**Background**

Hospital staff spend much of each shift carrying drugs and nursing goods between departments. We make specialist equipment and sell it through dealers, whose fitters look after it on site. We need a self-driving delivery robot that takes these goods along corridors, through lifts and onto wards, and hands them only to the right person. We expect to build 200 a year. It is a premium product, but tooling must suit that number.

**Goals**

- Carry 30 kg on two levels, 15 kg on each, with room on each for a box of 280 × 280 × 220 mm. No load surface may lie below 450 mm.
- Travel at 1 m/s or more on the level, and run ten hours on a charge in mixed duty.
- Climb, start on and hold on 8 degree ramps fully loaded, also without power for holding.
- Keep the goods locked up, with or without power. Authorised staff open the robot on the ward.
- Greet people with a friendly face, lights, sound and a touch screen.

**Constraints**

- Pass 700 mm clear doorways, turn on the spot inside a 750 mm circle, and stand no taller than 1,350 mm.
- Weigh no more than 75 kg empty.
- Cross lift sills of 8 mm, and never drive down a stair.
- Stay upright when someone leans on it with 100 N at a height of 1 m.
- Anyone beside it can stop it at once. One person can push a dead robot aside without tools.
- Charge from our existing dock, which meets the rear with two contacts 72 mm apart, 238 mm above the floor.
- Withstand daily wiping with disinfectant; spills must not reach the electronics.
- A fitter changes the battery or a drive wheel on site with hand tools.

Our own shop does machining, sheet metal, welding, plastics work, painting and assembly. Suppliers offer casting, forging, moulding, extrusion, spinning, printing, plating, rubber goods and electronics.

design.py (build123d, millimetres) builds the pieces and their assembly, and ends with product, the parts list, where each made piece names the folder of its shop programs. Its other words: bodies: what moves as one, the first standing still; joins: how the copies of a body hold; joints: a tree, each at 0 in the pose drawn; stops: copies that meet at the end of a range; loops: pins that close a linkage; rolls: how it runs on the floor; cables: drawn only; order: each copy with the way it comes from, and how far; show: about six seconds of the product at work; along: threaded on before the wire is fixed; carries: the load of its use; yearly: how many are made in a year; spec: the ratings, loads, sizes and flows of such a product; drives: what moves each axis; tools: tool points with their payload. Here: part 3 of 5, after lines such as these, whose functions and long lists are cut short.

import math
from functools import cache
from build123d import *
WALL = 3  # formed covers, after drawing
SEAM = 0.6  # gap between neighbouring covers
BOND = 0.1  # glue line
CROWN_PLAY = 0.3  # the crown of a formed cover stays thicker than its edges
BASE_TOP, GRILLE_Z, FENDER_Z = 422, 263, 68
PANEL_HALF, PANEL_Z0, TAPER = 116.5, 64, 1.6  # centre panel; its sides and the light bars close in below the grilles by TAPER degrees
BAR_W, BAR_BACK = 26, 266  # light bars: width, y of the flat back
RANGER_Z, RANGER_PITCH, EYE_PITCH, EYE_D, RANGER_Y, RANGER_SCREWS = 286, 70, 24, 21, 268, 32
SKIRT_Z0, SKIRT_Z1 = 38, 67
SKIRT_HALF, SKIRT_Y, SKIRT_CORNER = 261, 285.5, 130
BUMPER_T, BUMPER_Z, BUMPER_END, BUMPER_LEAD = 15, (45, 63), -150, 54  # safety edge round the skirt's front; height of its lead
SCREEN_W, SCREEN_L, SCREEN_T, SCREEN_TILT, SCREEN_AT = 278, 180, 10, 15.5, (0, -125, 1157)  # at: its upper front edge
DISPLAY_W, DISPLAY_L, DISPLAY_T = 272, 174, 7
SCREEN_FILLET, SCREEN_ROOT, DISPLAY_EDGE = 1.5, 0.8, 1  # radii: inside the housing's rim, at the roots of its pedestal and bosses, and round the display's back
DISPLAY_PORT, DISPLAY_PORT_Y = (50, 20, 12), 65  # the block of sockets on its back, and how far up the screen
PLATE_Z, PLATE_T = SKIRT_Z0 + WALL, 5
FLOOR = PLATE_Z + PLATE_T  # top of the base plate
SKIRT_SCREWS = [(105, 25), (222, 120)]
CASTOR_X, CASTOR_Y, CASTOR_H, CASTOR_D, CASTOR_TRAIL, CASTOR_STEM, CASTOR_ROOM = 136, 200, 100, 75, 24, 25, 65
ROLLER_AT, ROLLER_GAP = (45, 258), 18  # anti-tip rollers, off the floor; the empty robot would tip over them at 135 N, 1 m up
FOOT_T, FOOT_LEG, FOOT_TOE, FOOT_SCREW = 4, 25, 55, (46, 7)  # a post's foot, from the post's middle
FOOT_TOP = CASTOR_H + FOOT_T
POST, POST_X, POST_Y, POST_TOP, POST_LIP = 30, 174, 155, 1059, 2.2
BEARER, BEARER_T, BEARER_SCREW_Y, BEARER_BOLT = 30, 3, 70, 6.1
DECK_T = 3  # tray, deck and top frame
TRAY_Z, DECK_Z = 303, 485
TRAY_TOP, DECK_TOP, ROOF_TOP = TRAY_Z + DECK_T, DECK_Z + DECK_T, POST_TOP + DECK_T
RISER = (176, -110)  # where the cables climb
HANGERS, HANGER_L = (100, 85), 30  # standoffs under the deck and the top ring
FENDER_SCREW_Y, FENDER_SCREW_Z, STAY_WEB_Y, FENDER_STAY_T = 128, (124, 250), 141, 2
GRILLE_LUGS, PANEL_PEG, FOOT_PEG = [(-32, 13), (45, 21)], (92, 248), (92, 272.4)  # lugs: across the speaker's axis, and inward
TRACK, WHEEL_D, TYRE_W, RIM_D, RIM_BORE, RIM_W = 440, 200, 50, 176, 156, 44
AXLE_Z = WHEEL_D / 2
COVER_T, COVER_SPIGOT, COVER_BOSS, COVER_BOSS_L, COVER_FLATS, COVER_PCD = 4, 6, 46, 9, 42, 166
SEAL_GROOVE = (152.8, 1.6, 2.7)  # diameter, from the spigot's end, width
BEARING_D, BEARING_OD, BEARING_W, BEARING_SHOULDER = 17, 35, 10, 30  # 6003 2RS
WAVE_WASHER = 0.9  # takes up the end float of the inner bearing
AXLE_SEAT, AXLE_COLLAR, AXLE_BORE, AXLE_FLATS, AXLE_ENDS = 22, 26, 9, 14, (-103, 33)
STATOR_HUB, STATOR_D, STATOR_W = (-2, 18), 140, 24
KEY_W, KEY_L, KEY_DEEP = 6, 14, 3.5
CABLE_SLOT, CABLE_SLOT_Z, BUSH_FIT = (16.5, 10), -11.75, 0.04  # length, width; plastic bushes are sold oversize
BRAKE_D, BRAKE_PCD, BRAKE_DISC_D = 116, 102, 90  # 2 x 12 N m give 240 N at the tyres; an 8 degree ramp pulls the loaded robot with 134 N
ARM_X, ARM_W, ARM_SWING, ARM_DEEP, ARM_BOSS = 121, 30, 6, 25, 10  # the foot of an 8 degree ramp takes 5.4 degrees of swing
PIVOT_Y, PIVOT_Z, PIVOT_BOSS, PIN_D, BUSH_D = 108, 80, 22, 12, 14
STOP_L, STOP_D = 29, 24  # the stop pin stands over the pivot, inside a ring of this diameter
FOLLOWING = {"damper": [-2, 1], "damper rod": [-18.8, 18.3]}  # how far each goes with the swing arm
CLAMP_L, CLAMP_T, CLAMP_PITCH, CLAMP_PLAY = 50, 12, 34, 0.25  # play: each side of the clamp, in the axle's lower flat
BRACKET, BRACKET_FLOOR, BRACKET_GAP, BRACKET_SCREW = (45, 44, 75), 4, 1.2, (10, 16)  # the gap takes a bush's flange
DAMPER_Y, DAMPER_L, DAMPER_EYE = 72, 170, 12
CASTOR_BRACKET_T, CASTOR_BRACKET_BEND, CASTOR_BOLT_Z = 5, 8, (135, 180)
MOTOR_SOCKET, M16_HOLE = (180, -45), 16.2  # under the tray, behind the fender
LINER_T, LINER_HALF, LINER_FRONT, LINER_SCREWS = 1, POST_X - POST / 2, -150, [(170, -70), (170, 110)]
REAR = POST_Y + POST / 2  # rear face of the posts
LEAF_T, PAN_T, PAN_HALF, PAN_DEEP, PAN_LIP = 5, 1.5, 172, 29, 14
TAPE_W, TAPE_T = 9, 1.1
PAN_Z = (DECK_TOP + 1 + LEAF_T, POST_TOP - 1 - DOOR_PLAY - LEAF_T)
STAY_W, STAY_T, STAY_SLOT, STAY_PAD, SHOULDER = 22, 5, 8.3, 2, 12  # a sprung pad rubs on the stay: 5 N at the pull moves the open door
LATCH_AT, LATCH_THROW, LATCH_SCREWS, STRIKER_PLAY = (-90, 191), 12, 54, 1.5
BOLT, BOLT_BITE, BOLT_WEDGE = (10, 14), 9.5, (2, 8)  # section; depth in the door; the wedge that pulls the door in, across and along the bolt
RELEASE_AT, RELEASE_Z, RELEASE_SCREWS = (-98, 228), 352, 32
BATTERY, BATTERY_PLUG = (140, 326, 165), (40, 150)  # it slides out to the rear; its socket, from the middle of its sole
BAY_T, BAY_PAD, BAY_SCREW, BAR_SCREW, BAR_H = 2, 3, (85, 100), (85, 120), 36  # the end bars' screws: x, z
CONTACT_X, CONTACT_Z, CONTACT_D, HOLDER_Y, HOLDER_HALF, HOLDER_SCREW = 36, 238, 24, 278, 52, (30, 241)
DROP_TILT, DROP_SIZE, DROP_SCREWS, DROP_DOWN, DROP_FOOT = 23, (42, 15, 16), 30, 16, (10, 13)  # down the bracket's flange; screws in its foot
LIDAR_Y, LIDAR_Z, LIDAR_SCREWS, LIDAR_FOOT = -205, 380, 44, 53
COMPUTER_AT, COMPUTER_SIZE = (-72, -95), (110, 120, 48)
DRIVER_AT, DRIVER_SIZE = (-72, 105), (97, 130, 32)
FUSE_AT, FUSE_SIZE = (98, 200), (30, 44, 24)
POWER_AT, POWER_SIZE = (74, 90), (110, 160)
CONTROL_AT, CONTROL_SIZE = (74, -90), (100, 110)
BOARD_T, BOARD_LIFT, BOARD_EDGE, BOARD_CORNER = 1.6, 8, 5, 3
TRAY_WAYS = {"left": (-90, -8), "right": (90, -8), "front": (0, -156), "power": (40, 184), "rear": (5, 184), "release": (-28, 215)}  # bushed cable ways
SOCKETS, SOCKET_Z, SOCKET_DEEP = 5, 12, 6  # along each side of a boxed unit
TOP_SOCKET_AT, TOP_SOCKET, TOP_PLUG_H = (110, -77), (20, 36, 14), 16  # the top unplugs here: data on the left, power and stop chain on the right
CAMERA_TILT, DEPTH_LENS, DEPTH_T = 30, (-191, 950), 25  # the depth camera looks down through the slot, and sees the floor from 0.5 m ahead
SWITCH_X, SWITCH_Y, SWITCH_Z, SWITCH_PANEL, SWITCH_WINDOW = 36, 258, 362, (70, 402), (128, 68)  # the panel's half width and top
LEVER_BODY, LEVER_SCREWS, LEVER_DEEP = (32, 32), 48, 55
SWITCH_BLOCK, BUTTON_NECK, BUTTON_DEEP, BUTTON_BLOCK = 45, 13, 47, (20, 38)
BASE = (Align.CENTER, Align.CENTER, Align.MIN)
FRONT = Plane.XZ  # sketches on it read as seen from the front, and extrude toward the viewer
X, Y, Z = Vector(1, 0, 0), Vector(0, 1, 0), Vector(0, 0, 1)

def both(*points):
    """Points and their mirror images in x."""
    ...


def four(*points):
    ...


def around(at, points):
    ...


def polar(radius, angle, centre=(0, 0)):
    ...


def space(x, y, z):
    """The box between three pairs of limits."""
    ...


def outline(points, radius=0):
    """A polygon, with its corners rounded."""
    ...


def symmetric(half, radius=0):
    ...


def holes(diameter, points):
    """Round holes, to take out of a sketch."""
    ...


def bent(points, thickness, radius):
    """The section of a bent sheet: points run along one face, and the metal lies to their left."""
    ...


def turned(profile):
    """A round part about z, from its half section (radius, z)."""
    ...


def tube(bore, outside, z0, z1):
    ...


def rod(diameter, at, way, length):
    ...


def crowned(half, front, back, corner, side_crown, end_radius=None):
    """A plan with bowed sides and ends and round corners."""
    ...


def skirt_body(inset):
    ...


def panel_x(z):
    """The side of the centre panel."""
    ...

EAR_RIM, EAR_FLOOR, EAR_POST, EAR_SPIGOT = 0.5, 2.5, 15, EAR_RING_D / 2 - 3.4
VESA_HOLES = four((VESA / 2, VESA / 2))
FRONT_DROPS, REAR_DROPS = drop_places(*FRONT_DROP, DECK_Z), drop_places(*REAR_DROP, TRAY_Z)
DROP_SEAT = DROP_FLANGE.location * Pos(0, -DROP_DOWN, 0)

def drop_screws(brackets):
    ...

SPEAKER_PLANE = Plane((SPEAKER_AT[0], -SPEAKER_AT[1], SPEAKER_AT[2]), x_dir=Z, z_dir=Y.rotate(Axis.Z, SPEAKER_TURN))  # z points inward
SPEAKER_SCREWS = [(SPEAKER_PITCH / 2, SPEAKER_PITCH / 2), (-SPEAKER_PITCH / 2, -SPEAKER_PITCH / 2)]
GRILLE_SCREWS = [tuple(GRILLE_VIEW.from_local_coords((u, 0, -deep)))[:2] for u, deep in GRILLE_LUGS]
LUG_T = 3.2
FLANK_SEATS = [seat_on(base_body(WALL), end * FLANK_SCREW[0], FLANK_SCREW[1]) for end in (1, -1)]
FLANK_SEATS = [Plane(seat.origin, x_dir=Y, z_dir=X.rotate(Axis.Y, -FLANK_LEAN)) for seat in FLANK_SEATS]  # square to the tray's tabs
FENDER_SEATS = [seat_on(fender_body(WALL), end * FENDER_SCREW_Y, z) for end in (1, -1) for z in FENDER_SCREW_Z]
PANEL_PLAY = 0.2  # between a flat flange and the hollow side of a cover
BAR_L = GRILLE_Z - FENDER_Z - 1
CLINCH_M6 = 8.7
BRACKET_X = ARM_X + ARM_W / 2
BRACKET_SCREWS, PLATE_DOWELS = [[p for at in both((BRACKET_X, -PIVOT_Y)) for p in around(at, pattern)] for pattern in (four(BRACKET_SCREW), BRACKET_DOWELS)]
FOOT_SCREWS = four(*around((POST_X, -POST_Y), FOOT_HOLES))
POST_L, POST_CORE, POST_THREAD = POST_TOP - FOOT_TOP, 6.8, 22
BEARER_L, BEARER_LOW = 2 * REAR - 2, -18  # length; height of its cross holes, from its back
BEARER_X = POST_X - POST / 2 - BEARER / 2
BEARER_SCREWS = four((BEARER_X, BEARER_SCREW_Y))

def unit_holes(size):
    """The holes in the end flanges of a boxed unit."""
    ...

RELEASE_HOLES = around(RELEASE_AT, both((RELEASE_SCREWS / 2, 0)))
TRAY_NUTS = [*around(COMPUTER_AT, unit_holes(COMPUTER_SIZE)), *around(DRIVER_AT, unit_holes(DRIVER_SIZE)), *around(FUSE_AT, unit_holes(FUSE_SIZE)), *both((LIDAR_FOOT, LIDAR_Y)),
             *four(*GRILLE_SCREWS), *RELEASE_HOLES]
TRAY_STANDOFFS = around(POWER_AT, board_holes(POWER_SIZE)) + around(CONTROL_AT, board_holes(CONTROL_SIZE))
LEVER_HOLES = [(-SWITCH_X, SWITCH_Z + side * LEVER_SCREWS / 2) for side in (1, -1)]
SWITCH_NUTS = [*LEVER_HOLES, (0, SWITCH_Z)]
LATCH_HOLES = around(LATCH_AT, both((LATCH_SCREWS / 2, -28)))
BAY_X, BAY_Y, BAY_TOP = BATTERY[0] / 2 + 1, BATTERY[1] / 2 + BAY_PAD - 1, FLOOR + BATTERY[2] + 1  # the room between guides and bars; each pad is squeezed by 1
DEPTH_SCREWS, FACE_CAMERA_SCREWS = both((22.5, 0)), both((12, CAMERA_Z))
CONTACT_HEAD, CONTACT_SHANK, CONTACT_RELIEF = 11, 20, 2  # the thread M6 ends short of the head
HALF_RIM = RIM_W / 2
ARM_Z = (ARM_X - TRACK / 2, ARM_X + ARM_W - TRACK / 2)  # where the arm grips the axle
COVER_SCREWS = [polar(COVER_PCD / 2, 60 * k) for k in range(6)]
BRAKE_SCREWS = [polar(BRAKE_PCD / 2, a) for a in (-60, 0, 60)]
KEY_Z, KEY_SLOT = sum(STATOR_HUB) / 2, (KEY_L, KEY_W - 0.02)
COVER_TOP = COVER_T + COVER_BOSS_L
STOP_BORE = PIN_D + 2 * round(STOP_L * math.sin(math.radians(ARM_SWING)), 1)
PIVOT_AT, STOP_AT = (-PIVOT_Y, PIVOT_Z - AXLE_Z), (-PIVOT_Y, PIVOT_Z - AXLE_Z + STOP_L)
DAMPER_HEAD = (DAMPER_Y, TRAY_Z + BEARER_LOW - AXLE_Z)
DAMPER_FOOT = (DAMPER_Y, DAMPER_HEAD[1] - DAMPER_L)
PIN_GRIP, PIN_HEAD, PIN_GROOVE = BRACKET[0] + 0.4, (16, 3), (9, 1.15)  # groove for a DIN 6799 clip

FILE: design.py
# ================================================================ bought parts, in their usual sizes
@cache
def make_button_screw(d, length):
    """ISO 7380."""
    head, high, key = {3: (5.7, 1.65, 2), 4: (7.6, 2.2, 2.5), 5: (9.5, 2.75, 3), 8: (14, 4.4, 5)}[d]
    with BuildPart() as screw:
        add(turned([(0, -length), (0.39 * d, -length), (d / 2, 0.11 * d - length), (d / 2, 0), (head / 2, 0), (head / 2, 0.15 * high), (0.42 * head, 0.55 * high), (0.25 * head, high), (0, high)]))
        with BuildSketch(Plane.XY.offset(high)):
            RegularPolygon(key / 2, 6, major_radius=False)
        extrude(amount=-0.6 * high, mode=Mode.SUBTRACT)
    return screw.part


@cache
def make_cap_screw(d, length):
    """ISO 4762."""
    head, key = {4: (7, 3), 5: (8.5, 4), 6: (10, 5)}[d]
    with BuildPart() as screw:
        add(turned([(0, -length), (0.39 * d, -length), (d / 2, 0.11 * d - length), (d / 2, 0), (head / 2, 0), (head / 2, 0.9 * d), (0.45 * head, d), (0, d)]))
        with BuildSketch(Plane.XY.offset(d)):
            RegularPolygon(key / 2, 6, major_radius=False)
        extrude(amount=-d / 2, mode=Mode.SUBTRACT)
    return screw.part


@cache
def make_tapping_screw(length):
    return turned([(0, -length), (0.3, -length), (1.45, 2.3 - length), (1.45, 0), (2.75, 0), (2.75, 1.4), (1.8, 2.4), (0, 2.4)])


def hexagon(flats, bore, z0, z1):
    with BuildPart() as part:
        with BuildSketch(Plane.XY.offset(z0)):
            RegularPolygon(flats / 2, 6, major_radius=False)
            Circle(bore / 2, mode=Mode.SUBTRACT)
        extrude(amount=z1 - z0)
    return part.part


@cache
def make_lock_nut(d):
    """ISO 7040."""
    flats, metal, high = {6: (10, 5.2, 7), 12: (18, 10.8, 14.4)}[d]
    return hexagon(flats, d, 0, metal) + tube(d, flats - 1.5, metal, high)


@cache
def make_flange_nut():
    """DIN 6926, M6."""
    return tube(6, 14.2, 0, 1.1) + hexagon(10, 6, 1.1, 6) + tube(6, 8.5, 6, 8)


@cache
def make_thin_nut():
    """ISO 4035, M6."""
    return hexagon(10, 6, 0, 3)


@cache
def make_clinch_nut(d):
    shank, body, high = {4: (5.4, 7.9, 2), 5: (6.4, 8.7, 2), 6: (CLINCH_M6, 11, 4)}[d]
    return turned([(d / 2, -0.9), (shank / 2, -0.9), (shank / 2, 0), (body / 2, 0), (body / 2, high), (d / 2, high)])


@cache
def make_clinch_standoff():
    return tube(3, 4.2, 0, BOARD_LIFT + 2)


@cache
def make_insert():
    return tube(4, 5, -8, 0)


@cache
def make_standoff():
    return hexagon(7, 4, 0, HANGER_L)


@cache
def make_stud_standoff():
    with BuildPart() as standoff:
        add([hexagon(7, 4, 0, 12), hexagon(7, 1, 12, HANGER_L), rod(4, (0, 0, 12), Z, HANGER_L - 12 + 7)])
    return standoff.part


@cache
def make_dowel(d, length):
    """ISO 2338."""
    return turned([(0, 0), (0.4 * d, 0), (d / 2, 0.1 * d), (d / 2, length - 0.1 * d), (0.4 * d, length), (0, length)])


@cache
def make_slot_nut():
    """Its shoulders lie on z = 0, and the slot runs along x."""
    with BuildPart() as nut:
        with BuildSketch(Plane.YZ.offset(-11)):
            add(symmetric([(4.35, -6.4), (6.75, -4), (6.75, 0), (3.9, 0), (3.9, 1.2)]))
        extrude(amount=22)
        Hole(2.5)
    return nut.part


@cache
def make_snap_bushing():
    """For a 20 mm hole; its barb catches under the sheet."""
    return turned([(8.5, -7), (9.7, -7), (10.5, -DECK_T - 0.1), (9.95, -DECK_T - 0.1), (9.95, 0), (12, 0), (12, 1.6), (9.5, 1.6), (8.5, 0.6)])


@cache
def make_flanged_bush(d, seat, flange, length):
    """The flange is 1 thick and lies below z = 0."""
    outside = (seat + BUSH_FIT) / 2
    return turned([(d / 2, -1), (flange / 2, -1), (flange / 2, 0), (outside, 0), (outside, length - 1), (d / 2, length - 1)])


@cache
def make_lead_grommet():
    """Lines the slot of an axle."""
    length, width = CABLE_SLOT
    with BuildPart() as grommet:
        with BuildSketch(Plane.YZ.offset(AXLE_BORE / 2)):
            with Locations((0, CABLE_SLOT_Z)):
                SlotOverall(length + 0.2, width + 0.2, rotation=90)
                SlotOverall(length - 2, width - 2, rotation=90, mode=Mode.SUBTRACT)
        extrude(amount=(AXLE_COLLAR - AXLE_BORE) / 2 + 1)
    return grommet.part


@cache
def make_e_clip():
    with BuildPart() as clip:
        with BuildSketch():
            Circle(9.25)
            Circle(PIN_GROOVE[0] / 2, mode=Mode.SUBTRACT)
            add(outline([(0, -3.8), (10, -4.2), (10, 4.2), (0, 3.8)]), mode=Mode.SUBTRACT)
        extrude(amount=1.1)
    return clip.part


@cache
def make_shoulder_screw(length):
    """ISO 7379, shoulder 8, M6."""
    with BuildPart() as screw:
        add(turned([(0, -11), (2.4, -11), (3, -10.4), (3, -2.6), (2.29, -2.6), (2.29, 0), (3.99, 0), (3.99, length), (6.5, length), (6.5, length + 5.5), (0, length + 5.5)]))
        with BuildSketch(Plane.XY.offset(length + 5.5)):
            RegularPolygon(2, 6, major_radius=False)
        extrude(amount=-3.3, mode=Mode.SUBTRACT)
    return screw.part


@cache
def make_key():
    with BuildPart() as key:
        with BuildSketch(Plane.YZ.offset(AXLE_SEAT / 2 - KEY_DEEP)):
            with Locations((0, KEY_Z)):
                SlotOverall(KEY_L, KEY_W, rotation=90)
        extrude(amount=KEY_W)
    return key.part


@cache
def make_bearing_inner():
    return tube(BEARING_D, 22.8, 0, BEARING_W)


@cache
def make_bearing_outer():
    return tube(22.9, BEARING_OD, 0, BEARING_W)


@cache
def make_cover_seal():
    with BuildPart() as seal:
        Torus(77, 1)
    return seal.part


@cache
def make_tyre():
    with BuildPart() as tyre:
        add(tube(RIM_D, WHEEL_D, -TYRE_W / 2, TYRE_W / 2))
        fillet(tyre.edges().filter_by(GeomType.CIRCLE).group_by(SortBy.RADIUS)[-1], 6)
    return tyre.part


ENCODER_SCREWS = [polar(40, a) for a in (-12, 12)]


@cache
def make_stator():
    """24 wound teeth on a spider, with a keyed hub."""
    with BuildPart() as stator:
        with BuildSketch(Plane.XY.offset(-STATOR_W / 2)):
            Circle(STATOR_D / 2)
            Circle(46, mode=Mode.SUBTRACT)
            with PolarLocations(STATOR_D / 2, 24, 7.5):
                Rectangle(8, 3, mode=Mode.SUBTRACT)
        extrude(amount=STATOR_W)
        with BuildSketch(Plane.XY.offset(-STATOR_W / 2 - 4)):  # coils
            with PolarLocations(58, 24):
                Rectangle(15, 11)
        extrude(amount=STATOR_W + 8)
        with BuildSketch(Plane.XY.offset(6)):
            Circle(47)
            with PolarLocations(31, 3):
                Circle(9, mode=Mode.SUBTRACT)
            add(holes(3, ENCODER_SCREWS), mode=Mode.SUBTRACT)
        extrude(amount=6)
        add(tube(AXLE_SEAT, 36, *STATOR_HUB))
        add([rod(AXLE_SEAT, (0, 0, -10), Z, 40), space((0, AXLE_SEAT / 2 + 2.8), (-KEY_W / 2, KEY_W / 2), (-10, 30))], mode=Mode.SUBTRACT)
    return stator.part


@cache
def make_magnet_ring():
    """20 magnets in a steel ring that lies between the covers' spigots."""
    half = HALF_RIM - COVER_SPIGOT - 0.1
    with BuildPart() as ring:
        add(tube(RIM_BORE - 9, RIM_BORE - 0.1, -half, half))
        with BuildSketch(Plane.XY.offset(-STATOR_W / 2)):
            Circle(RIM_BORE / 2 - 2)
            Circle(STATOR_D / 2 + 0.6, mode=Mode.SUBTRACT)
            with PolarLocations(STATOR_D / 2, 20):
                Rectangle(12, 2.5, mode=Mode.SUBTRACT)
        extrude(amount=STATOR_W)
    return ring.part


@cache
def make_encoder_ring():
    return tube(50, 64, HALF_RIM - 3, HALF_RIM - BOND)


@cache
def make_encoder_head():
    with BuildPart() as head:
        add([space((22, 44), (-13, 13), (12, 14)), space((23, 34), (-6, 6), (14, HALF_RIM - 4))])
        with BuildSketch():
            add(holes(3.4, ENCODER_SCREWS))
        extrude(amount=15, mode=Mode.SUBTRACT)
    return head.part


def plug_nose(play):
    """What enters a motor's socket, whose mouth is z = 0: keyed by a flat, with a bead that latches."""
    r = 6 - play
    with BuildPart() as nose:
        add(turned([(0, play - 10), (r, play - 10), (r, -8), (r + 0.4, -6), (r, -5), (r, 0), (0, 0)]))
        add(space((r - 1, 10), (-10, 10), (-10, 0)), mode=Mode.SUBTRACT)
    return nose.part

MOTOR_SOCKET_HEAD, MOTOR_SOCKET_NECK, MOTOR_PLUG_L = 12, 12, 34


@cache
def make_motor_socket():
    """For a 16 mm hole; its head sits on z = 0."""
    with BuildPart() as socket:
        add(turned([(0, -MOTOR_SOCKET_NECK), (8, -MOTOR_SOCKET_NECK), (8, 0), (10, 0), (10, MOTOR_SOCKET_HEAD), (0, MOTOR_SOCKET_HEAD)]))
        add(Pos(0, 0, MOTOR_SOCKET_HEAD) * plug_nose(0), mode=Mode.SUBTRACT)
    return socket.part


@cache
def make_motor_plug():
    """Slim enough to follow the axle out through arm and brake."""
    with BuildPart() as plug:
        add([plug_nose(0.05), turned([(0, 0), (7.5, 0), (7.5, MOTOR_PLUG_L - 10), (5, MOTOR_PLUG_L), (0, MOTOR_PLUG_L)])])
    return plug.part


BRAKE_DISC_Z = (-HALF_RIM - COVER_TOP + 0.7, -HALF_RIM - COVER_TOP + 5)
BRAKE_SEAT = BRAKE_DISC_Z[0] - 5
BRAKE_LEVER_R, BRAKE_LUG = BRAKE_D / 2 + 20, (ARM_Z[1] + 2, ARM_Z[1] + 5)


@cache
def make_brake_body():
    """Coil, armature and end plate, with a lever that frees the wheel, and a lug for the sheath of its cable."""
    low, high = BRAKE_DISC_Z
    with BuildPart() as brake:
        add([tube(24, BRAKE_D, ARM_Z[1], BRAKE_SEAT), tube(50, BRAKE_D - 2, BRAKE_SEAT, low - 0.1), tube(50, BRAKE_D, high + 0.1, high + 3)])
        for x, y in [polar(BRAKE_PCD / 2, a) for a in (30, 150, 270)]:
            add(rod(7, (x, y, low - 1), Z, high - low + 2))
        add([space((BRAKE_D / 2 - 3, BRAKE_LEVER_R + 5), (-5, 5), z) for z in ((low - 9, low - 6), BRAKE_LUG)])
        add(rod(2, (BRAKE_LEVER_R, 0, ARM_Z[1]), Z, 10), mode=Mode.SUBTRACT)
        for x, y in BRAKE_SCREWS:  # the screws go in from the wheel's side, and seat on the coil's case
            add([rod(5.5, (x, y, ARM_Z[1]), Z, 40), rod(9.5, (x, y, BRAKE_SEAT), Z, 20)], mode=Mode.SUBTRACT)
    return brake.part


@cache
def make_brake_disc():
    with BuildPart() as disc:
        with BuildSketch(Plane.XY.offset(BRAKE_DISC_Z[0])):
            Circle(COVER_BOSS / 2 + 0.1)
            Rectangle(COVER_FLATS + 0.1, 60, mode=Mode.INTERSECT)
        bore = extrude(amount=BRAKE_DISC_Z[1] - BRAKE_DISC_Z[0], mode=Mode.PRIVATE)
        add(tube(30, BRAKE_DISC_D, *BRAKE_DISC_Z))
        add(bore, mode=Mode.SUBTRACT)
    return disc.part


@cache
def make_stop_ring():
    return tube(STOP_BORE, STOP_D + 0.2, 0, ARM_W)


@cache
def make_wave_washer():
    return tube(BEARING_D + 0.2, AXLE_SEAT, 0, WAVE_WASHER)


def damper_eye(z):
    return tube(8.05, 17, -DAMPER_EYE / 2 + 0.2, DAMPER_EYE / 2 - 0.2).moved(Location((0, 0, z), (0, 90, 0)))


@cache
def make_damper_rod():
    with BuildPart() as piston:
        add([damper_eye(0), turned([(0, 6), (5, 6), (5, 19), (4, 19), (4, 98), (0, 98)])])
    return piston.part


@cache
def make_damper_body():
    with BuildPart() as cylinder:
        add([damper_eye(DAMPER_L), turned([(4.05, 45), (11, 45), (11, 152), (5, 156), (5, DAMPER_L - 6), (0, DAMPER_L - 6), (0, 124), (4.05, 124)])])
    return cylinder.part


@cache
def make_castor_head():
    """Its seat is z = 0; the wheel trails to +y."""
    return turned([(0, CASTOR_STEM), (5, CASTOR_STEM), (6, CASTOR_STEM - 1), (6, 0), (18, 0), (22, -3), (22, -6.8), (5, -6.8), (5, -14.2), (7.4, -14.2), (4.8, -16.6), (0, -16.6)])  # stem, upper race and king pin


CASTOR_AXLE = (0, CASTOR_TRAIL, CASTOR_D / 2 - CASTOR_H)


@cache
def make_castor_fork():
    with BuildPart() as fork:
        with BuildSketch(FRONT.offset(-60)):
            add(bent([(18.5, -90), (18.5, -11.5), (-18.5, -11.5), (-18.5, -90)], 2.5, 3.75))
        extrude(amount=120)
        with BuildSketch(Plane.YZ.offset(-30)):
            with Locations(CASTOR_AXLE[1:]):
                Circle(10.4)
            with Locations((0, -16)):
                Rectangle(50, 9)
            make_hull()
        extrude(amount=60, mode=Mode.INTERSECT)
        add(turned([(0, -11.5), (25, -11.5), (23, -7), (0, -7)]))  # lower race
        add(rod(10.2, (0, 0, 0), -Z, 20), mode=Mode.SUBTRACT)
        add(rod(8, Vector(CASTOR_AXLE) - X * 24, X, 48))
        for side in (1, -1):
            with BuildSketch(Plane(Vector(CASTOR_AXLE) + X * 18.5 * side, z_dir=X * side)):
                RegularPolygon(6.4, 6, major_radius=False)
            extrude(amount=5.2)
    return fork.part


@cache
def make_castor_wheel():
    half = [(4.1, 15.8), (9.2, 15.8), (9.2, 5), (24.5, 5), (24.5, 12.5), (CASTOR_D / 2, 12.5)]
    with BuildPart() as wheel:
        add(turned(half + [(r, -z) for r, z in reversed(half)]))
        fillet(wheel.edges().filter_by(GeomType.CIRCLE).group_by(SortBy.RADIUS)[-1], 4)
    return wheel.part


@cache
def make_tip_roller():
    """Its seat is z = 0."""
    high = SKIRT_Z0 - ROLLER_GAP
    with BuildPart() as roller:
        add(turned([(0, 7.5), (2.4, 7.5), (3, 6.9), (3, 0), (12, 0), (12, 7 - high), (8.5, 4 - high), (0, 4 - high)]))
        with Locations((0, 0, 7.5 - high)):
            Sphere(7.5)
    return roller.part


@cache
def make_safety_edge():
    """A hollow rubber profile with a switching strip inside, stuck round the skirt."""
    low, high = BUMPER_Z
    with BuildPart() as bumper:
        with BuildSketch(Plane.XY.offset(low)):
            add(crowned(SKIRT_HALF + BUMPER_T, -SKIRT_Y - BUMPER_T, SKIRT_Y + BUMPER_T, SKIRT_CORNER + BUMPER_T, 36, 700 + BUMPER_T))
        extrude(amount=high - low)
        fillet(bumper.faces().filter_by(Plane.XY).edges(), 7)
        add([skirt_body(-BOND), space((-300, 300), (BUMPER_END, 320), (0, 100))], mode=Mode.SUBTRACT)
    return bumper.part


@cache
def make_battery():
    (w, l, h), (x, z) = BATTERY, BATTERY_PLUG
    with BuildPart() as pack:
        Box(*BATTERY, align=BASE)
        fillet(pack.edges().filter_by(Axis.Z), 6)
        add(space((x - 22, x + 22), (l / 2, l / 2 + 14), (z - 10, z + 10)))  # keyed socket for power and CAN
        with BuildSketch(Plane.XY.offset(h - 55)):  # handle
            with Locations((0, l / 2)):
                RectangleRounded(116, 76, 14)
                RectangleRounded(96, 56, 6, mode=Mode.SUBTRACT)
        extrude(amount=16)
    return pack.part


@cache
def make_boxed_unit(size, fins):
    """An electronic unit with a flange at each end, cooling fins on top and a row of sockets along each side."""
    w, l, h = size
    with BuildPart() as unit:
        with BuildSketch():
            RectangleRounded(w, l + 24, 3)
            add(holes(4.5, unit_holes(size)), mode=Mode.SUBTRACT)
        extrude(amount=2)
        Box(w, l, h, align=BASE)
        if fins:
            with BuildSketch(Plane.XY.offset(h)):
                with GridLocations(w / (fins + 1), 0, fins, 1):
                    Rectangle(w / fins / 2, l)
            extrude(amount=-8, mode=Mode.SUBTRACT)
            with Locations((0, 0, SOCKET_Z)):
                with GridLocations(w, l / SOCKETS, 2, SOCKETS):
                    Box(2 * SOCKET_DEEP, l / SOCKETS - 5, 7, mode=Mode.SUBTRACT)
    return unit.part


def top_plug_nose(play):
    """What enters a socket on the top frame: keyed by its D shape, with a bead that latches."""
    w, l, h = TOP_SOCKET
    x, y = w / 2 - 5 - play, l / 2 - 4 - play
    with BuildPart() as nose:
        with BuildSketch(Plane.XY.offset(h)):
            add(outline([(-x, -y), (x, 2 - y), (x, y - 2), (-x, y)], 2))
        extrude(amount=play - 7)
        add([rod(1, (side * x, -5, h - 4), Y, 10) for side in (1, -1)])
    return nose.part


@cache
def make_top_socket():
    with BuildPart() as socket:
        add(make_boxed_unit(TOP_SOCKET, 0))
        add(top_plug_nose(0), mode=Mode.SUBTRACT)
    return socket.part


@cache
def make_top_plug():
    w, l, h = TOP_SOCKET
    with BuildPart() as plug:
        with BuildSketch(Plane.XY.offset(h)):
            RectangleRounded(w - 4, l - 4, 3)
        extrude(amount=TOP_PLUG_H)
        add(top_plug_nose(0.05))
    return plug.part


@cache
def make_lidar():
    with BuildPart() as lidar:
        with BuildSketch():
            RectangleRounded(60, 60, 6)
        extrude(amount=34)
        add(turned([(0, 34), (25, 34), (25, 44), (23, 67), (20, 69), (0, 69)]))
        with BuildSketch():
            add(holes(3, four((LIDAR_SCREWS / 2, LIDAR_SCREWS / 2))))
        extrude(amount=8, mode=Mode.SUBTRACT)
    return lidar.part


@cache
def make_depth_camera():
    """Its back is z = 0."""
    with BuildPart() as camera:
        with BuildSketch():
            SlotOverall(90, 25)
        extrude(amount=DEPTH_T)
        for x, _ in DEPTH_SCREWS:
            add(rod(3, (x, 0, 0), Z, 6), mode=Mode.SUBTRACT)
        for x in (-32, -17, 10, 33):  # lenses and projector
            add(rod(9, (x, 0, DEPTH_T - 1), Z, 1), mode=Mode.SUBTRACT)
    return camera.part


@cache
def make_face_camera():
    with BuildPart() as camera:
        Box(32, 32, 14, align=BASE)
        Cylinder(7, 30, align=BASE)
        for x, _ in FACE_CAMERA_SCREWS:
            add(rod(3, (x, 0, 0), Z, 6), mode=Mode.SUBTRACT)
    return camera.part


@cache
def make_ranger():
    """Sender and receiver look along z from a flange."""
    with BuildPart() as ranger:
        with BuildSketch():
            RectangleRounded(50, RANGER_SCREWS + 8, 4)
            add(holes(3.2, [(0, side * RANGER_SCREWS / 2) for side in (1, -1)]), mode=Mode.SUBTRACT)
        extrude(amount=-3)
        add(space((-22, 22), (-10, 10), (-9, -3)))
        with BuildSketch():
            add(holes(EYE_D, both((EYE_PITCH / 2, 0))))
        extrude(amount=15.5)
    return ranger.part


@cache
def make_drop_sensor():
    """Its back is z = 0."""
    with BuildPart() as sensor:
        Box(*DROP_SIZE, align=BASE)
        fillet(sensor.edges().filter_by(Axis.Z), 3)
        for side in (1, -1):
            add([rod(3, (side * DROP_SCREWS / 2, 0, 0), Z, 6), rod(9, (side * 6, 0, DROP_SIZE[2]), -Z, 1)], mode=Mode.SUBTRACT)  # threads and lenses
    return sensor.part


@cache
def make_dock_sensor():
    """For a 22 mm hole; its head sits on z = 0."""
    return turned([(0, -BUTTON_NECK), (11, -BUTTON_NECK), (11, 0), (12.5, 0), (12.5, CONTACT_HEAD - 3), (10, CONTACT_HEAD - 1), (0, CONTACT_HEAD - 1)])


@cache
def make_speaker():
    with BuildPart() as speaker:
        with BuildSketch():
            RectangleRounded(50, 50, 5)
            add(holes(3.4, four(SPEAKER_SCREWS[0])), mode=Mode.SUBTRACT)
        extrude(amount=2)
        add(turned([(0, 2), (23, 2), (14, 14), (17, 14), (17, 26), (0, 26)]))
        add(turned([(0, 0), (21, 0), (7, 9), (0, 7)]), mode=Mode.SUBTRACT)
    return speaker.part


@cache
def make_fan():
    with BuildPart() as fan:
        with BuildSketch():
            RectangleRounded(50, 50, 4)
            Circle(23.5, mode=Mode.SUBTRACT)
            add(holes(3.4, four(SPEAKER_SCREWS[0])), mode=Mode.SUBTRACT)
            Circle(12)
            with PolarLocations(17.5, 7):
                Rectangle(14, 3, rotation=25)
        extrude(amount=10)
        add([tube(2 * r - 1.4, 2 * r + 1.4, 9, 10) for r in (16, 20)])  # finger guard
    return fan.part


@cache
def make_display():
    with BuildPart() as display:
        with BuildSketch():
            RectangleRounded(DISPLAY_W, DISPLAY_L, 2)
        extrude(amount=-DISPLAY_T)
        fillet(display.faces().sort_by(Axis.Z)[0].edges(), DISPLAY_EDGE)
        with Locations((0, DISPLAY_PORT_Y - SCREEN_L / 2, -DISPLAY_T - DISPLAY_PORT[2])):
            Box(*DISPLAY_PORT, align=BASE)
        add([rod(4, (x, y, -DISPLAY_T), Z, 5) for x, y in VESA_HOLES], mode=Mode.SUBTRACT)
    return display.part


@cache
def make_card_reader():
    with BuildPart() as reader:
        Box(70, 36, 6, align=BASE)
    return reader.part


@cache
def make_aerial():
    return tube(0, 56, EAR_FLOOR + BOND, 14)


@cache
def make_panel_button():
    """A mushroom button for a 22 mm hole; its collar sits on z = 0."""
    with BuildPart() as button:
        add(turned([(0, -BUTTON_NECK), (11, -BUTTON_NECK), (11, 0), (14.75, 0), (14.75, 11), (9, 11), (9, 20), (15, 20), (15, 39), (0, 39)]))
        fillet(button.edges().filter_by(GeomType.CIRCLE).sort_by(Axis.Z)[-1], 9.5)
    return button.part


@cache
def make_button_contacts():
    """Clips onto the button's neck, behind the nut."""
    width, length = BUTTON_BLOCK
    with BuildPart() as contacts:
        with BuildSketch(Plane.XY.offset(-BUTTON_NECK)):
            RectangleRounded(29.5, 29.5, 2)
        extrude(amount=-6)
        add(space((-width / 2, width / 2), (-length / 2, length / 2), (-BUTTON_NECK - 6, -BUTTON_DEEP)))
    return contacts.part


@cache
def make_reset_button():
    """Flush, for a 19 mm hole; its head sits on z = 0."""
    return turned([(0, -30), (8.5, -30), (8.5, -16), (9.5, -16), (9.5, 0), (11, 0), (11, 1), (10, 2), (7.25, 2), (7.25, 2.3), (0, 2.3)])


@cache
def make_reset_nut():
    return hexagon(22, 19, 0, 3)


LAMP_DEEP = 18


@cache
def make_amber_lamp():
    """For a 16 mm hole; its lens sits on z = 0."""
    with BuildPart() as lamp:
        add(turned([(0, -LAMP_DEEP), (8, -LAMP_DEEP), (8, 0), (9, 0), (9, 8), (0, 8)]))
        fillet(lamp.edges().filter_by(GeomType.CIRCLE).sort_by(Axis.Z)[-1], 5)
    return lamp.part


@cache
def make_small_panel_nut():
    return hexagon(19, 16, 0, 3)


@cache
def make_release_body():
    """Its flange sits on z = 0; the two Bowden cables leave from its underside."""
    wide, high = LEVER_BODY
    with BuildPart() as body:
        with BuildSketch():
            RectangleRounded(wide + 6, LEVER_SCREWS + 10, 4)
            add(holes(4.5, [(0, side * LEVER_SCREWS / 2) for side in (1, -1)]), mode=Mode.SUBTRACT)
        extrude(amount=2)
        with BuildSketch():
            RectangleRounded(wide, high, 2)
        extrude(amount=-LEVER_DEEP)
        add(rod(10.1, (0, 0, 2), -Z, 20), mode=Mode.SUBTRACT)
    return body.part


@cache
def make_release_lever():
    with BuildPart() as lever:
        add(turned([(0, -17), (5, -17), (5, 2.2), (11, 2.2), (11, 8), (0, 8)]))
        with BuildSketch(Plane.XY.offset(6)):
            SlotOverall(48, 9)
        extrude(amount=16)
    return lever.part


@cache
def make_main_switch():
    with BuildPart() as switch:
        add(turned([(0, -BUTTON_NECK), (11, -BUTTON_NECK), (11, 0), (14.75, 0), (14.75, 4), (0, 4)]))
        add(space((-13, 13), (-3, 3), (4, 11)))
    return switch.part


@cache
def make_main_switch_contacts():
    """Clips onto the switch's neck, behind the nut; its terminals face left and right."""
    with BuildPart() as contacts:
        with BuildSketch(Plane.XY.offset(-BUTTON_NECK)):
            RectangleRounded(SWITCH_BLOCK, SWITCH_BLOCK, 6)
        extrude(amount=-SWITCH_BLOCK)
    return contacts.part


@cache
def make_panel_nut():
    return hexagon(26, 22, 0, 5)


@cache
def make_latch_body():
    """Stands on the top frame; the bolt comes down along z."""
    with BuildPart() as latch:
        add([space((-19, 19), (-14, 14), (0, 54)), space((-34, 34), (-35, -14), (0, 2))])
        Box(BOLT[0] + 0.2, BOLT[1] + 0.2, 20 + LATCH_THROW, align=BASE, mode=Mode.SUBTRACT)
        for x, y in LATCH_HOLES:
            add(rod(4.5, (x - LATCH_AT[0], y - LATCH_AT[1], 0), Z, 2), mode=Mode.SUBTRACT)
    return latch.part


@cache
def make_latch_bolt():
    """Bevelled to the rear, so that the closing door lifts it. It drops 1 mm before the door meets the gasket, and its wedge then pulls the door in with 65 N, against 37."""
    tip, half, (across, along) = PAN_Z[1] + LEAF_T - BOLT_BITE - ROOF_TOP, BOLT[1] / 2, BOLT_WEDGE
    with BuildPart() as bolt:
        with BuildSketch(Plane.YZ):
            add(outline([(-half, tip + along), (across - half, tip), (across - half + 1, tip), (half, tip + BOLT_BITE + 1), (half, 20), (-half, 20)]))
        extrude(amount=BOLT[0] / 2, both=True)
    return bolt.part


@cache
def make_release_pull():
    """A knob on a bracket, that draws the latch's bolt through a Bowden cable when there is no power. It pulls only once its key is turned."""
    high = RELEASE_Z - TRAY_TOP
    with BuildPart() as pull:
        with BuildSketch():
            RectangleRounded(RELEASE_SCREWS + 12, 16, 3)
            add(holes(4.5, both((RELEASE_SCREWS / 2, 0))), mode=Mode.SUBTRACT)
        extrude(amount=2)
        add([space((-8, 8), (-8, 8), (2, high + 8)), rod(12, (0, 8, high), Y, 14), rod(22, (0, 22, high), Y, 6)])
        add(space((-1, 1), (10, 29), (high - 4, high + 4)), mode=Mode.SUBTRACT)  # keyway
    return pull.part


@cache
def make_spacer(outside, length, bore=8.2):
    return tube(bore, outside, 0, length)


@cache
def make_stay_spring():
    return tube(8.5, 12, 0, SHOULDER - STAY_T - STAY_PAD)


@cache
def make_door_tape():
    """Along z; it lies on y = 0."""
    with BuildPart() as tape:
        Box(TAPE_W, TAPE_T, PAN_Z[1] - PAN_Z[0] - 14, align=(Align.CENTER, Align.MIN, Align.CENTER))
    return tape.part


@cache
def make_cable_clip():
    """Its pad lies on x = 0."""
    reach = RISER[0] - LINER_HALF
    with BuildPart() as clip:
        with BuildSketch(Plane.XY.offset(-4)):
            add(outline([(0, -3), (reach, -3), (reach, 3), (0, 3)]))
            with Locations((reach, 0)):
                Circle(10)
                Circle(8.5, mode=Mode.SUBTRACT)
            with Locations((reach + 10, 0)):
                Rectangle(6, 2, mode=Mode.SUBTRACT)
        extrude(amount=8)
        add(space((0, 1.5), (-10, 10), (-10, 10)))
    return clip.part


@cache
def make_reed_switch():
    with BuildPart() as switch:
        Box(28, 12, 6, align=BASE)
    return switch.part


@cache
def make_door_magnet():
    return tube(0, 10, 0, 3)


@cache
def make_ring_terminal():
    with BuildPart() as terminal:
        add([tube(6.4, 12, 0, 1), space((5, 11), (-2.5, 2.5), (0, 1)), rod(5, (10, 0, 2.5), X, 9)])
    return terminal.part


# ================================================================ where each copy stands, and the order of assembly
places, bodies, joins, order, joints, loops, stops, drives, castors = {}, {"frame": []}, [], [], [], [], [], [], {}
HERE, HALF_TURN = Location(), Rot(0, 0, 180)
SIDES = {"right": 1, "left": -1}


def fit(piece, at=HERE, body="frame"):
    """Places one copy, and gives its name."""
    places.setdefault(piece, []).append(at)
    name = f"{piece}-{len(places[piece])}"
    bodies.setdefault(body, []).append(name)
    return name


def facing(at, way, across=None):
    """The place whose z points along way."""
    way = Vector(way)
    return Plane(Vector(at), x_dir=across or (Y if abs(way.X) > 0.9 else X), z_dir=way).location


def mirrored(plane, sign):
    """The place of a plane on the right (1), or of its image on the left (-1)."""
    origin, way, across = [Vector(sign * v.X, v.Y, v.Z) for v in (plane.origin, plane.z_dir, plane.x_dir)]
    return facing(origin, way, across)


def put(copies, way=None, travel=25, *then):
    """One step: the copies come from way; then goes on with their path, from their place outward."""
    step = {"put": [copies] if isinstance(copies, str) else copies}
    if then:
        return step | {"path": [tuple(move) for move in (way * travel, *then)]}
    return step if way is None else step | {"from": tuple(way), "travel": travel}


def group(name, steps, *way):
    return [{"group": name, "steps": steps}, put("@" + name, *way)]


def joined(copy, to, how, *way):
    joins.append([copy, to, how])
    return put(copy, *way)


def row(piece, points, z, way, travel=25, frame=HERE, body="frame", pressed=None):
    """Like fasteners at points of a plane of frame, all coming from the side way (1 or -1) of it."""
    copies = [fit(piece, frame * facing((x, y, z), Z * way), body) for x, y in points]
    joins.extend([copy, pressed, "press"] for copy in copies if pressed)
    return put(copies, Plane(frame).z_dir * way, travel)


def slot_nuts(spots):
    """Nuts that are slid down the posts' slots, behind points of their faces."""
    return put([fit("Slot nut", facing(Vector(at) - way * POST_LIP, way, Z)) for at, way in spots], Z, POST_L)


def hinge(name, on, at, axis, **more):
    joints.append({"name": name, "type": "hinge", "on": on, "moves": name, "at": tuple(at), "axis": tuple(axis), **more})


def build_floor():
    plate, skirt = fit("Base plate", Pos(0, 0, PLATE_Z)), fit("Skirt")
    dowels = [fit("Bracket dowel", Pos(x, y, PLATE_Z)) for x, y in PLATE_DOWELS]
    joins.extend([dowel, plate, "press"] for dowel in dowels)
    steps = [put(plate), put(dowels, Z, 15), put(skirt, -Z, 40), row("Screw M4x8", four(*SKIRT_SCREWS), SKIRT_Z0, -1)]
    steps += [put([fit("Anti-tip roller", Pos(x, y, SKIRT_Z0)) for x, y in four(ROLLER_AT)], -Z, 15), joined(fit("Safety edge"), skirt, "glue", -Y, 180)]
    return steps + [put([fit("Pivot bracket", Pos(x, y, FLOOR)) for x, y in both((BRACKET_X, -PIVOT_Y))], Z, 40), row("Screw M5x10", BRACKET_SCREWS, FLOOR + BRACKET_FLOOR, 1, 80)]


def on_arm(sign, at, x=ARM_X):
    """A point of the swing arm's side view, on the right (1) or on the left (-1)."""
    return Vector(sign * x, at[0], AXLE_Z + at[1])


def fitted_castor(name, on, at):
    unit = [fit("Castor head", Pos(at), on), fit("Castor fork", Pos(at), name), fit("Castor wheel", facing(at + CASTOR_AXLE, X), name + " wheel")]
    hinge(name, on, at, Z)
    hinge(name + " wheel", name, at + CASTOR_AXLE, X)
    castors[name] = unit[-1]
    return put(unit, -Z, 30)


def build_swing_arm(side, sign):
    """The arm with its bushes, stop ring and castor. Its two pins go in from the outside, and their clips come from the front."""
    body, out = f"{side} arm", X * sign
    arm, ring = fit("Swing arm", facing((sign * BRACKET_X - ARM_W / 2, 0, AXLE_Z), X), body), fit("Stop ring", facing(on_arm(sign, STOP_AT), out), body)
    bushes = [joined(fit("Arm bush", facing(on_arm(sign, PIVOT_AT, x), way), body), arm, "press", -way, 15) for x, way in ((ARM_X, out), (ARM_X + ARM_W, -out))]
    hinge(body, "frame", on_arm(sign, PIVOT_AT), X, range=[-ARM_SWING, ARM_SWING], holds_by="load")
    parts = [put(arm), *bushes, joined(ring, arm, "press", -out, 35), fitted_castor(f"front {side} castor", body, Vector(sign * CASTOR_X, -CASTOR_Y, CASTOR_H))]
    heads = [on_arm(sign, at, BRACKET_X + BRACKET[0] / 2) for at in (PIVOT_AT, STOP_AT)]
    pins = [fit("Pivot pin", facing(at, -out)) for at in heads]
    stops.extend({"joint": body, "at": way * ARM_SWING, "between": [ring, pins[1]]} for way in (1, -1))
    return group(f"{side} swing arm", parts, Z, 120) + [put(pins, out, 55), put([fit("E-clip", facing(at - out * PIN_GRIP, -out, Y)) for at in heads], -Y, 20)]


def build_drive(side, sign):
    """A hub motor with its encoder and brake. It goes on from the side of the finished chassis, and comes off so: by the fender, the plug, and the clamp's two screws from below."""
    arm, wheel, out = f"{side} arm", f"{side} wheel", X * sign
    hub = facing((sign * TRACK / 2, 0, AXLE_Z), out, Z)
    axle, stator, rim, magnets = fit("Axle", hub, arm), fit("Motor stator", hub, arm), fit("Wheel rim", hub, wheel), fit("Motor magnet ring", hub, wheel)
    steps = [put(axle), joined(fit("Lead grommet", hub, arm), axle, "press", Z, 12), joined(fit("Lead bushing", hub * Pos(0, 0, AXLE_ENDS[0]), arm), axle, "press", -out, 10),
             joined(fit("Key", hub, arm), axle, "press", Z, 10), joined(stator, axle, "press", out, 50),
             put(fit("Encoder head", hub, arm), out), row("Screw M3x8", ENCODER_SCREWS, 14, 1, frame=hub, body=arm), put(fit("Wave washer", hub * Pos(0, 0, -HALF_RIM), arm), -out, 90)]
    for way, name in ((-1, "inner"), (1, "outer")):
        at = hub * facing((0, 0, way * HALF_RIM), Z * way)
        cover, rings = fit("Hub cover", at, wheel), [fit("Bearing inner ring", at, arm), fit("Bearing outer ring", at, wheel)]
        joins.append([rings[1], cover, "press"])
        parts = [put(cover), put(rings, out * -way), put(fit("Cover seal", at * Pos(0, 0, SEAL_GROOVE[1] + SEAL_GROOVE[2] / 2 - COVER_SPIGOT), wheel), out * -way, 12)]
        if way > 0:
            parts.append(joined(fit("Encoder ring", hub, wheel), cover, "glue", -out))
            steps += group(f"{side} rim", [put(rim), joined(magnets, rim, "glue", out, 50), joined(fit("Tyre", hub, wheel), rim, "glue", out, 55)], out, 70)
        steps += group(f"{side} {name} cover", parts, out * way, 90)
    steps += [row("Screw M4x12", COVER_SCREWS, way * (HALF_RIM + COVER_T), way, frame=hub, body=wheel) for way in (1, -1)]
    brake = [put([fit("Brake body", hub, arm), fit("Brake disc", hub, wheel)], out, 130), row("Cap screw M5x40", BRAKE_SCREWS, BRAKE_SEAT, 1, 55, hub, arm)]
    sole = Pos(sign * BRACKET_X, 0, AXLE_Z - AXLE_FLATS / 2 - CLAMP_T) * Rot(0, 0, 90)
    clamp = [put(fit("Axle clamp", sole, arm), -Z, 60), row("Cap screw M6x25", both((CLAMP_PITCH / 2, 0)), 0, -1, 70, sole, arm)]
    plug = fit("Motor plug", facing((sign * MOTOR_SOCKET[0], MOTOR_SOCKET[1], TRAY_Z - MOTOR_SOCKET_HEAD), -Z))
    hinge(wheel, arm, hub.position, X)
    drives.append({"joint": wheel, "by": [stator, magnets], "rated": 7, "peak": 20, "speed": 690, "brake": True})
    return brake + group(f"{side} drive", steps, out, 160) + clamp + [joined(plug, plug.replace("plug", "socket"), "snap", -Z, 15)]


def build_rear_castor(side, sign):
    at, spots = Vector(sign * CASTOR_X, CASTOR_Y, CASTOR_H), [Vector(sign * POST_X, REAR, z) for z in CASTOR_BOLT_Z]
    parts = [put(fit(f"{side.title()} castor bracket")), fitted_castor(f"rear {side} castor", "frame", at), put(fit("Lock nut M12", Pos(at + Z * CASTOR_BRACKET_T)), Z)]
    bolts = [put([fit("Flange nut", facing(spot - Y * POST, -Y)) for spot in spots], -Y, 15), put([fit("Cap screw M6x45", facing(spot + Y * CASTOR_BRACKET_T, Y)) for spot in spots], Y, 50)]
    return group(f"rear {side} castor", parts, Z, 120) + bolts


def build_posts():
    steps = []
    for (x, y), turn in zip(four((POST_X, -POST_Y)), (0, -90, 90, 180)):
        post = fit("Post", Pos(x, y, FOOT_TOP))
        steps += group(post.lower(), [put(fit("Post foot", Pos(x, y, 0) * Rot(0, 0, turn))), put(post, Z), row("Screw M8x20", [(x, y)], CASTOR_H, -1)], X * math.copysign(1, x), 4, Z * 180)
    return steps + [row("Screw M5x10", FOOT_SCREWS, FLOOR + FOOT_T, 1)]


def build_fender_stays(turn):
    """The two stays of one side."""
    steps, out = [], Plane(turn).x_dir
    for at in (turn, turn * Pos(0, 0, sum(FENDER_SCREW_Z)) * Rot(180, 0, 0)):
        stay, spots = fit("Fender stay", at), sorted([(at * Pos(POST_X + POST / 2, POST_Y, z)).position for z in FENDER_SCREW_Z], key=lambda spot: spot.Z)
        nuts = [row("Clinch nut M4", [(0, 0)], -PANEL_PLAY - FENDER_STAY_T, -1, 10, at * seat.location, pressed=stay) for seat in FENDER_SEATS[:2]]
        steps += [slot_nuts([(spot, out)]) for spot in spots] + group(stay.lower(), [put(stay), *nuts], out, 90)
        steps.append(put([fit("Screw M5x8", facing(spot + out * FENDER_STAY_T, out)) for spot in spots], out, 15))
    return steps


def build_bearers(z, name):
    """Bolted through the posts' cross holes."""
    steps = []
    for side, sign in SIDES.items():
        out, bearer = X * sign, fit("Bearer", Pos(sign * BEARER_X, 0, z) * Rot(0, 0, 90 - 90 * sign))
        nuts = row("Clinch nut M5", [p for p in BEARER_SCREWS if p[0] * sign > 0], z - BEARER_T, -1, 30, pressed=bearer)
        spots = [Vector(sign * LINER_HALF, y, z + BEARER_LOW) for y in (POST_Y, -POST_Y)]
        steps += group(f"{name} {side} bearer", [put(bearer), nuts], Z, 60)
        steps += [put([fit("Flange nut", facing(at + out * POST, out)) for at in spots], Z, 40), put([fit("Cap screw M6x45", facing(at - out * BEARER_T, -out)) for at in spots], -out, 80)]
    return steps


def build_damper(side, sign):
    arm, case, piston, out = f"{side} arm", f"{side} damper", f"{side} damper rod", X * sign
    foot, head = [on_arm(sign, at, ARM_X - DAMPER_EYE / 2) for at in (DAMPER_FOOT, DAMPER_HEAD)]
    up = (head - foot).normalized()
    damper = [fit("Damper body", facing(foot, up), case), fit("Damper rod", facing(foot, up), piston)]
    hinge(case, "frame", head, X, range=FOLLOWING["damper"])
    joints.append({"name": piston, "type": "slide", "on": case, "moves": piston, "at": tuple(foot), "axis": tuple(up), "range": FOLLOWING["damper rod"]})
    loops.append({"between": [piston, arm], "at": tuple(foot), "axis": (1, 0, 0)})
    wall = on_arm(sign, DAMPER_HEAD, BEARER_X - BEARER / 2)
    sleeve = fit("Damper sleeve", facing(on_arm(sign, DAMPER_HEAD), -out))
    bolts = [fit("Shoulder screw 8x12", facing(on_arm(sign, DAMPER_FOOT), -out), arm), fit("Cap screw M6x35", facing(on_arm(sign, DAMPER_HEAD, ARM_X - DAMPER_EYE), -out))]
    steps = [put(damper, -out, 60), put(fit("Damper spacer", facing(wall, -out)), Z, 30), put(sleeve, -out), put(bolts, -out, 45)]
    return steps + [put(fit("Flange nut", facing(wall + out * BEARER_T, out)), out, 13, -Z * 30)]


def battery_bar(turn):
    seat = turn * facing((0, BAY_Y, BAR_SCREW[1]), Y)
    bar, out = fit("Battery bar", seat), Plane(seat).z_dir
    parts = [put(bar), joined(fit("Battery pad", seat * Pos(0, 0, -BAY_PAD)), bar, "glue", -out, 10)]
    return group(bar.lower(), parts, out, 150) + [row("Screw M5x10", both((BAR_SCREW[0], 0)), BAY_T, 1, frame=seat)]


def build_battery_slide():
    steps = []
    for turn in (HERE, HALF_TURN):
        guide = fit("Battery guide", turn)
        nuts = [row("Clinch nut M5", [(BAR_SCREW[0], 0)], -BAY_T, -1, 10, turn * facing((0, end * BAY_Y, BAR_SCREW[1]), Y * end), pressed=guide) for end in (1, -1)]
        steps += group(guide.lower(), [put(guide), *nuts], Z, 270)
    return steps + [row("Screw M4x8", four(BAY_SCREW), FLOOR + BAY_T, 1, 30)] + battery_bar(HALF_TURN)


def build_battery():
    """The pack goes in last and comes out first: behind the rear cover, it slides level on the base plate, by its handle."""
    return [put(fit("Battery", Pos(0, 0, FLOOR)), Y, 470)] + battery_bar(HERE)


def bushings(points, z, sheet):
    copies = [fit("Snap bushing", Pos(x, y, z)) for x, y in points]
    joins.extend([copy, sheet, "snap"] for copy in copies)
    return put(copies, Z, 10)


def boxed(piece, at, size, z):
    return [put(fit(piece, Pos(*at, z)), Z, 60), row("Screw M4x8", around(at, unit_holes(size)), z + 2, 1, 60)]


def drop_sensors(brackets):
    """Two sensors on their brackets, screwed under deck or tray."""
    steps = []
    for at in brackets:
        bracket, seat = fit("Drop bracket", at), at * DROP_SEAT
        parts = [put(bracket), row("Clinch nut M4", both((DROP_FOOT[0], -DROP_FOOT[1])), -2, -1, frame=at, pressed=bracket), put(fit("Drop sensor", seat), Plane(seat).z_dir),
                 row("Screw M3x6", both((DROP_SCREWS / 2, 0)), -2, -1, 10, seat)]
        steps += group(bracket.lower(), parts, -Z, 30)
    return steps + [row("Screw M4x8", drop_screws(brackets), brackets[0].position.Z + DECK_T, 1)]


def build_charging_contacts():
    studs, middle = [(x, HOLDER_Y, CONTACT_Z) for x in (CONTACT_X, -CONTACT_X)], Vector(0, HOLDER_Y, CONTACT_Z)
    holder = fit("Contact holder")
    parts = [put(holder), row("Insert", both(HOLDER_SCREW), TRAY_Z, 1, 12, pressed=holder), put([fit("Charging contact", facing(at, Y)) for at in studs], Y, 25),
             put(fit("Dock sensor", facing(middle, Y)), Y), put(fit("Panel nut", facing(middle - Y * 6, -Y)), -Y, 15)]
    for piece, deep in (("Thin nut", 6), ("Ring terminal", 9), ("Lock nut M6", 10)):  # the terminal is clamped between two nuts, and not onto the nylon
        parts.append(put([fit(piece, facing(Vector(at) - Y * deep, -Y, Z)) for at in studs], -Y, 18))
    return group("charging contacts", parts, -Z, 40)


def build_switch_panel():
    """Main switch and brake release, within reach through the rear cover's window."""
    panel, face = fit("Switch panel"), Vector(0, SWITCH_Y, SWITCH_Z)
    nuts = [fit("Clinch nut M4", facing((x, SWITCH_Y - DECK_T, z), -Y)) for x, z in SWITCH_NUTS]
    joins.extend([nut, panel, "press"] for nut in nuts)
    steps = group("switch panel", [put(panel), put(nuts, -Y, 10)], Z) + [row("Screw M4x12", both(HOLDER_SCREW), TRAY_TOP + DECK_T, 1)]
    switch, lever = face + X * SWITCH_X, face - X * SWITCH_X
    steps += [put(fit("Main switch", facing(switch, Y)), Y), put(fit("Panel nut", facing(switch - Y * DECK_T, -Y)), -Y, 15), put(fit("Main switch contacts", facing(switch, Y)), -Y)]
    release = [fit("Brake release body", facing(lever, Y)), fit("Brake release lever", facing(lever, Y), "brake release")]
    hinge("brake release", "frame", lever, Y, range=[0, 90], holds_by=release)
    return steps + [put(release, Y, LEVER_DEEP + 5), put([fit("Screw M4x8", facing((x, SWITCH_Y + 2, z), Y)) for x, z in LEVER_HOLES], Y, 15)]

def build_tray():
    tray = fit("Tray", Pos(0, 0, TRAY_Z))
    posts = [fit("Clinch standoff", Pos(x, y, TRAY_Z)) for x, y in TRAY_STANDOFFS]
    joins.extend([post, tray, "press"] for post in posts)
    parts = [put(tray), row("Clinch nut M4", TRAY_NUTS, TRAY_Z, -1, pressed=tray), put(posts, -Z), bushings(TRAY_WAYS.values(), TRAY_TOP, tray)]
    parts += [row("Clinch nut M4", [(0, 0)], -PANEL_PLAY - DECK_T, -1, 10, turn * seat.location, pressed=tray) for turn in (HERE, HALF_TURN) for seat in FLANK_SEATS]
    parts += [row("Motor socket", both(MOTOR_SOCKET), TRAY_Z, -1), row("Panel nut M16", both(MOTOR_SOCKET), TRAY_TOP, 1)]
    steps = group("tray", parts + drop_sensors(REAR_DROPS) + build_charging_contacts() + build_switch_panel(), Z, POST_L)
    steps += [row("Screw M5x10", BEARER_SCREWS, TRAY_TOP, 1)]
    steps += boxed("Computer", COMPUTER_AT, COMPUTER_SIZE, TRAY_TOP) + boxed("Servo driver", DRIVER_AT, DRIVER_SIZE, TRAY_TOP) + boxed("Main fuse", FUSE_AT, FUSE_SIZE, TRAY_TOP)
    steps += [put(fit("Release pull", Pos(*RELEASE_AT, TRAY_TOP)), Z, 60), row("Screw M4x8", RELEASE_HOLES, TRAY_TOP + 2, 1, 60)]
    steps += [put([fit("Power board", Pos(*POWER_AT, BOARD_Z)), fit("Controller board", Pos(*CONTROL_AT, BOARD_Z))], Z, 40), row("Screw M3x8", TRAY_STANDOFFS, BOARD_Z + BOARD_T, 1)]
    lidar = [put(fit("Lidar stand", Pos(0, LIDAR_Y, TRAY_TOP))), put(fit("Lidar", Pos(0, LIDAR_Y, LIDAR_Z)), Z),
             row("Screw M3x8", around((0, LIDAR_Y), four((LIDAR_SCREWS / 2, LIDAR_SCREWS / 2))), LIDAR_Z - 2, -1)]
    return steps + group("lidar", lidar, Z, 60) + [row("Screw M4x8", both((LIDAR_FOOT, LIDAR_Y)), TRAY_TOP + 2, 1)]


def build_grilles(turn, name, unit, flange):
    """The two corners of one end, each with a speaker or a fan."""
    steps = []
    for side, sign in SIDES.items():
        seat = turn * mirrored(SPEAKER_PLANE, sign)
        parts = [put(fit(f"{side.title()} grille", turn)), put(fit(unit, seat), Plane(seat).z_dir, 40), row(flange[0], [(x, sign * y) for x, y in SPEAKER_SCREWS], flange[1], 1, frame=seat)]
        steps += group(f"{name} {side} grille", parts, Plane(turn).y_dir * -1, 120)
    return steps + [row("Screw M4x10", both(*GRILLE_SCREWS), TRAY_TOP + LUG_T + 0.05, 1, frame=turn)]


def bonded_rail(piece, at, cover, points, z, way, frame, come, body="frame"):
    """An ABS rail that is cemented into a cover, with its inserts."""
    rail = fit(piece, at, body)
    inserts = row("Insert", points, z, way, 12, frame, body, rail)
    joins.append([rail, cover, "glue"])
    return group(rail.lower(), [put(rail), inserts], come, 40)


def cover_screws(turn, seats, length):
    return [row(f"Screw M4x{length}", [(0, 0)], WALL + CROWN_PLAY / 2, 1, 15, turn * seat.location) for seat in seats]


def build_side_of_base(turn, side):
    """Flank and fender are screwed on from the side, and come off while the robot stands."""
    out = Plane(turn).x_dir
    steps = [put(fit("Flank", turn), out, 80), *cover_screws(turn, FLANK_SEATS, 10)]
    fender = fit("Fender", turn)
    parts = [put(fender)]
    for end in (1, -1):
        z = FENDER_Z + BAR_L / 2 + 0.4
        at = turn * Pos(panel_x(z) + SEAM, end * BAR_BACK, z) * Rot(0, TAPER, 0) * Rot(90 - 90 * end, 0, 0)
        bar = fit("Light bar", at)
        parts += [joined(bar, fender, "glue", -out), joined(fit("Bar LED strip", at), bar, "glue", -Plane(at).y_dir)]
    return steps + group(f"{side} fender", parts, out, 160) + cover_screws(turn, FENDER_SEATS, 8)


def build_panel(turn, piece, rangers):
    inward, (hooks, feet) = Plane(turn).y_dir, [both((x, -y)) for x, y in (PANEL_PEG, FOOT_PEG)]
    panel, rail, carrier = fit(piece, turn), fit("Hook rail", turn * Pos(0, 0, TRAY_TOP)), fit("Ranger carrier", turn * facing((0, -RANGER_Y, 0), -Y))
    hook = [put(rail), row("Insert", hooks, TRAY_TOP, -1, 12, turn, pressed=rail), joined(carrier, rail, "glue", -Z)]
    joins.append([rail, panel, "glue"])
    parts = [put(panel), *group(rail.lower(), hook, inward, 50), *bonded_rail("Panel foot", turn * Pos(0, 0, FENDER_Z), panel, feet, FENDER_Z, -1, turn, inward)]
    seat = turn * facing((0, -RANGER_Y, RANGER_Z), -Y)
    parts += [put([fit("Ranger", seat * Pos(x, 0, 0)) for x in rangers], inward, 22), row("Tapping screw 2.9x9.5", [(x, side * RANGER_SCREWS / 2) for x in rangers for side in (1, -1)], -3, -1, 15, seat),
              row("Cap screw M4x8", feet, FENDER_Z, -1, frame=turn)]
    if piece == "Service cover":
        parts += [row("Cap screw M4x8", hooks, TRAY_TOP, -1, frame=turn), joined(fit("Switch bezel", turn), panel, "glue", inward, 40)]
        screws = put(fit("Screw M4x10", facing((0, SWITCH_Y + 4, SWITCH_Z), Y)), Y, 40)
    else:
        screws = row("Screw M4x10", hooks, TRAY_Z, -1)
    return group(piece.lower(), parts, Z, 4.5, -inward * 90) + [screws]
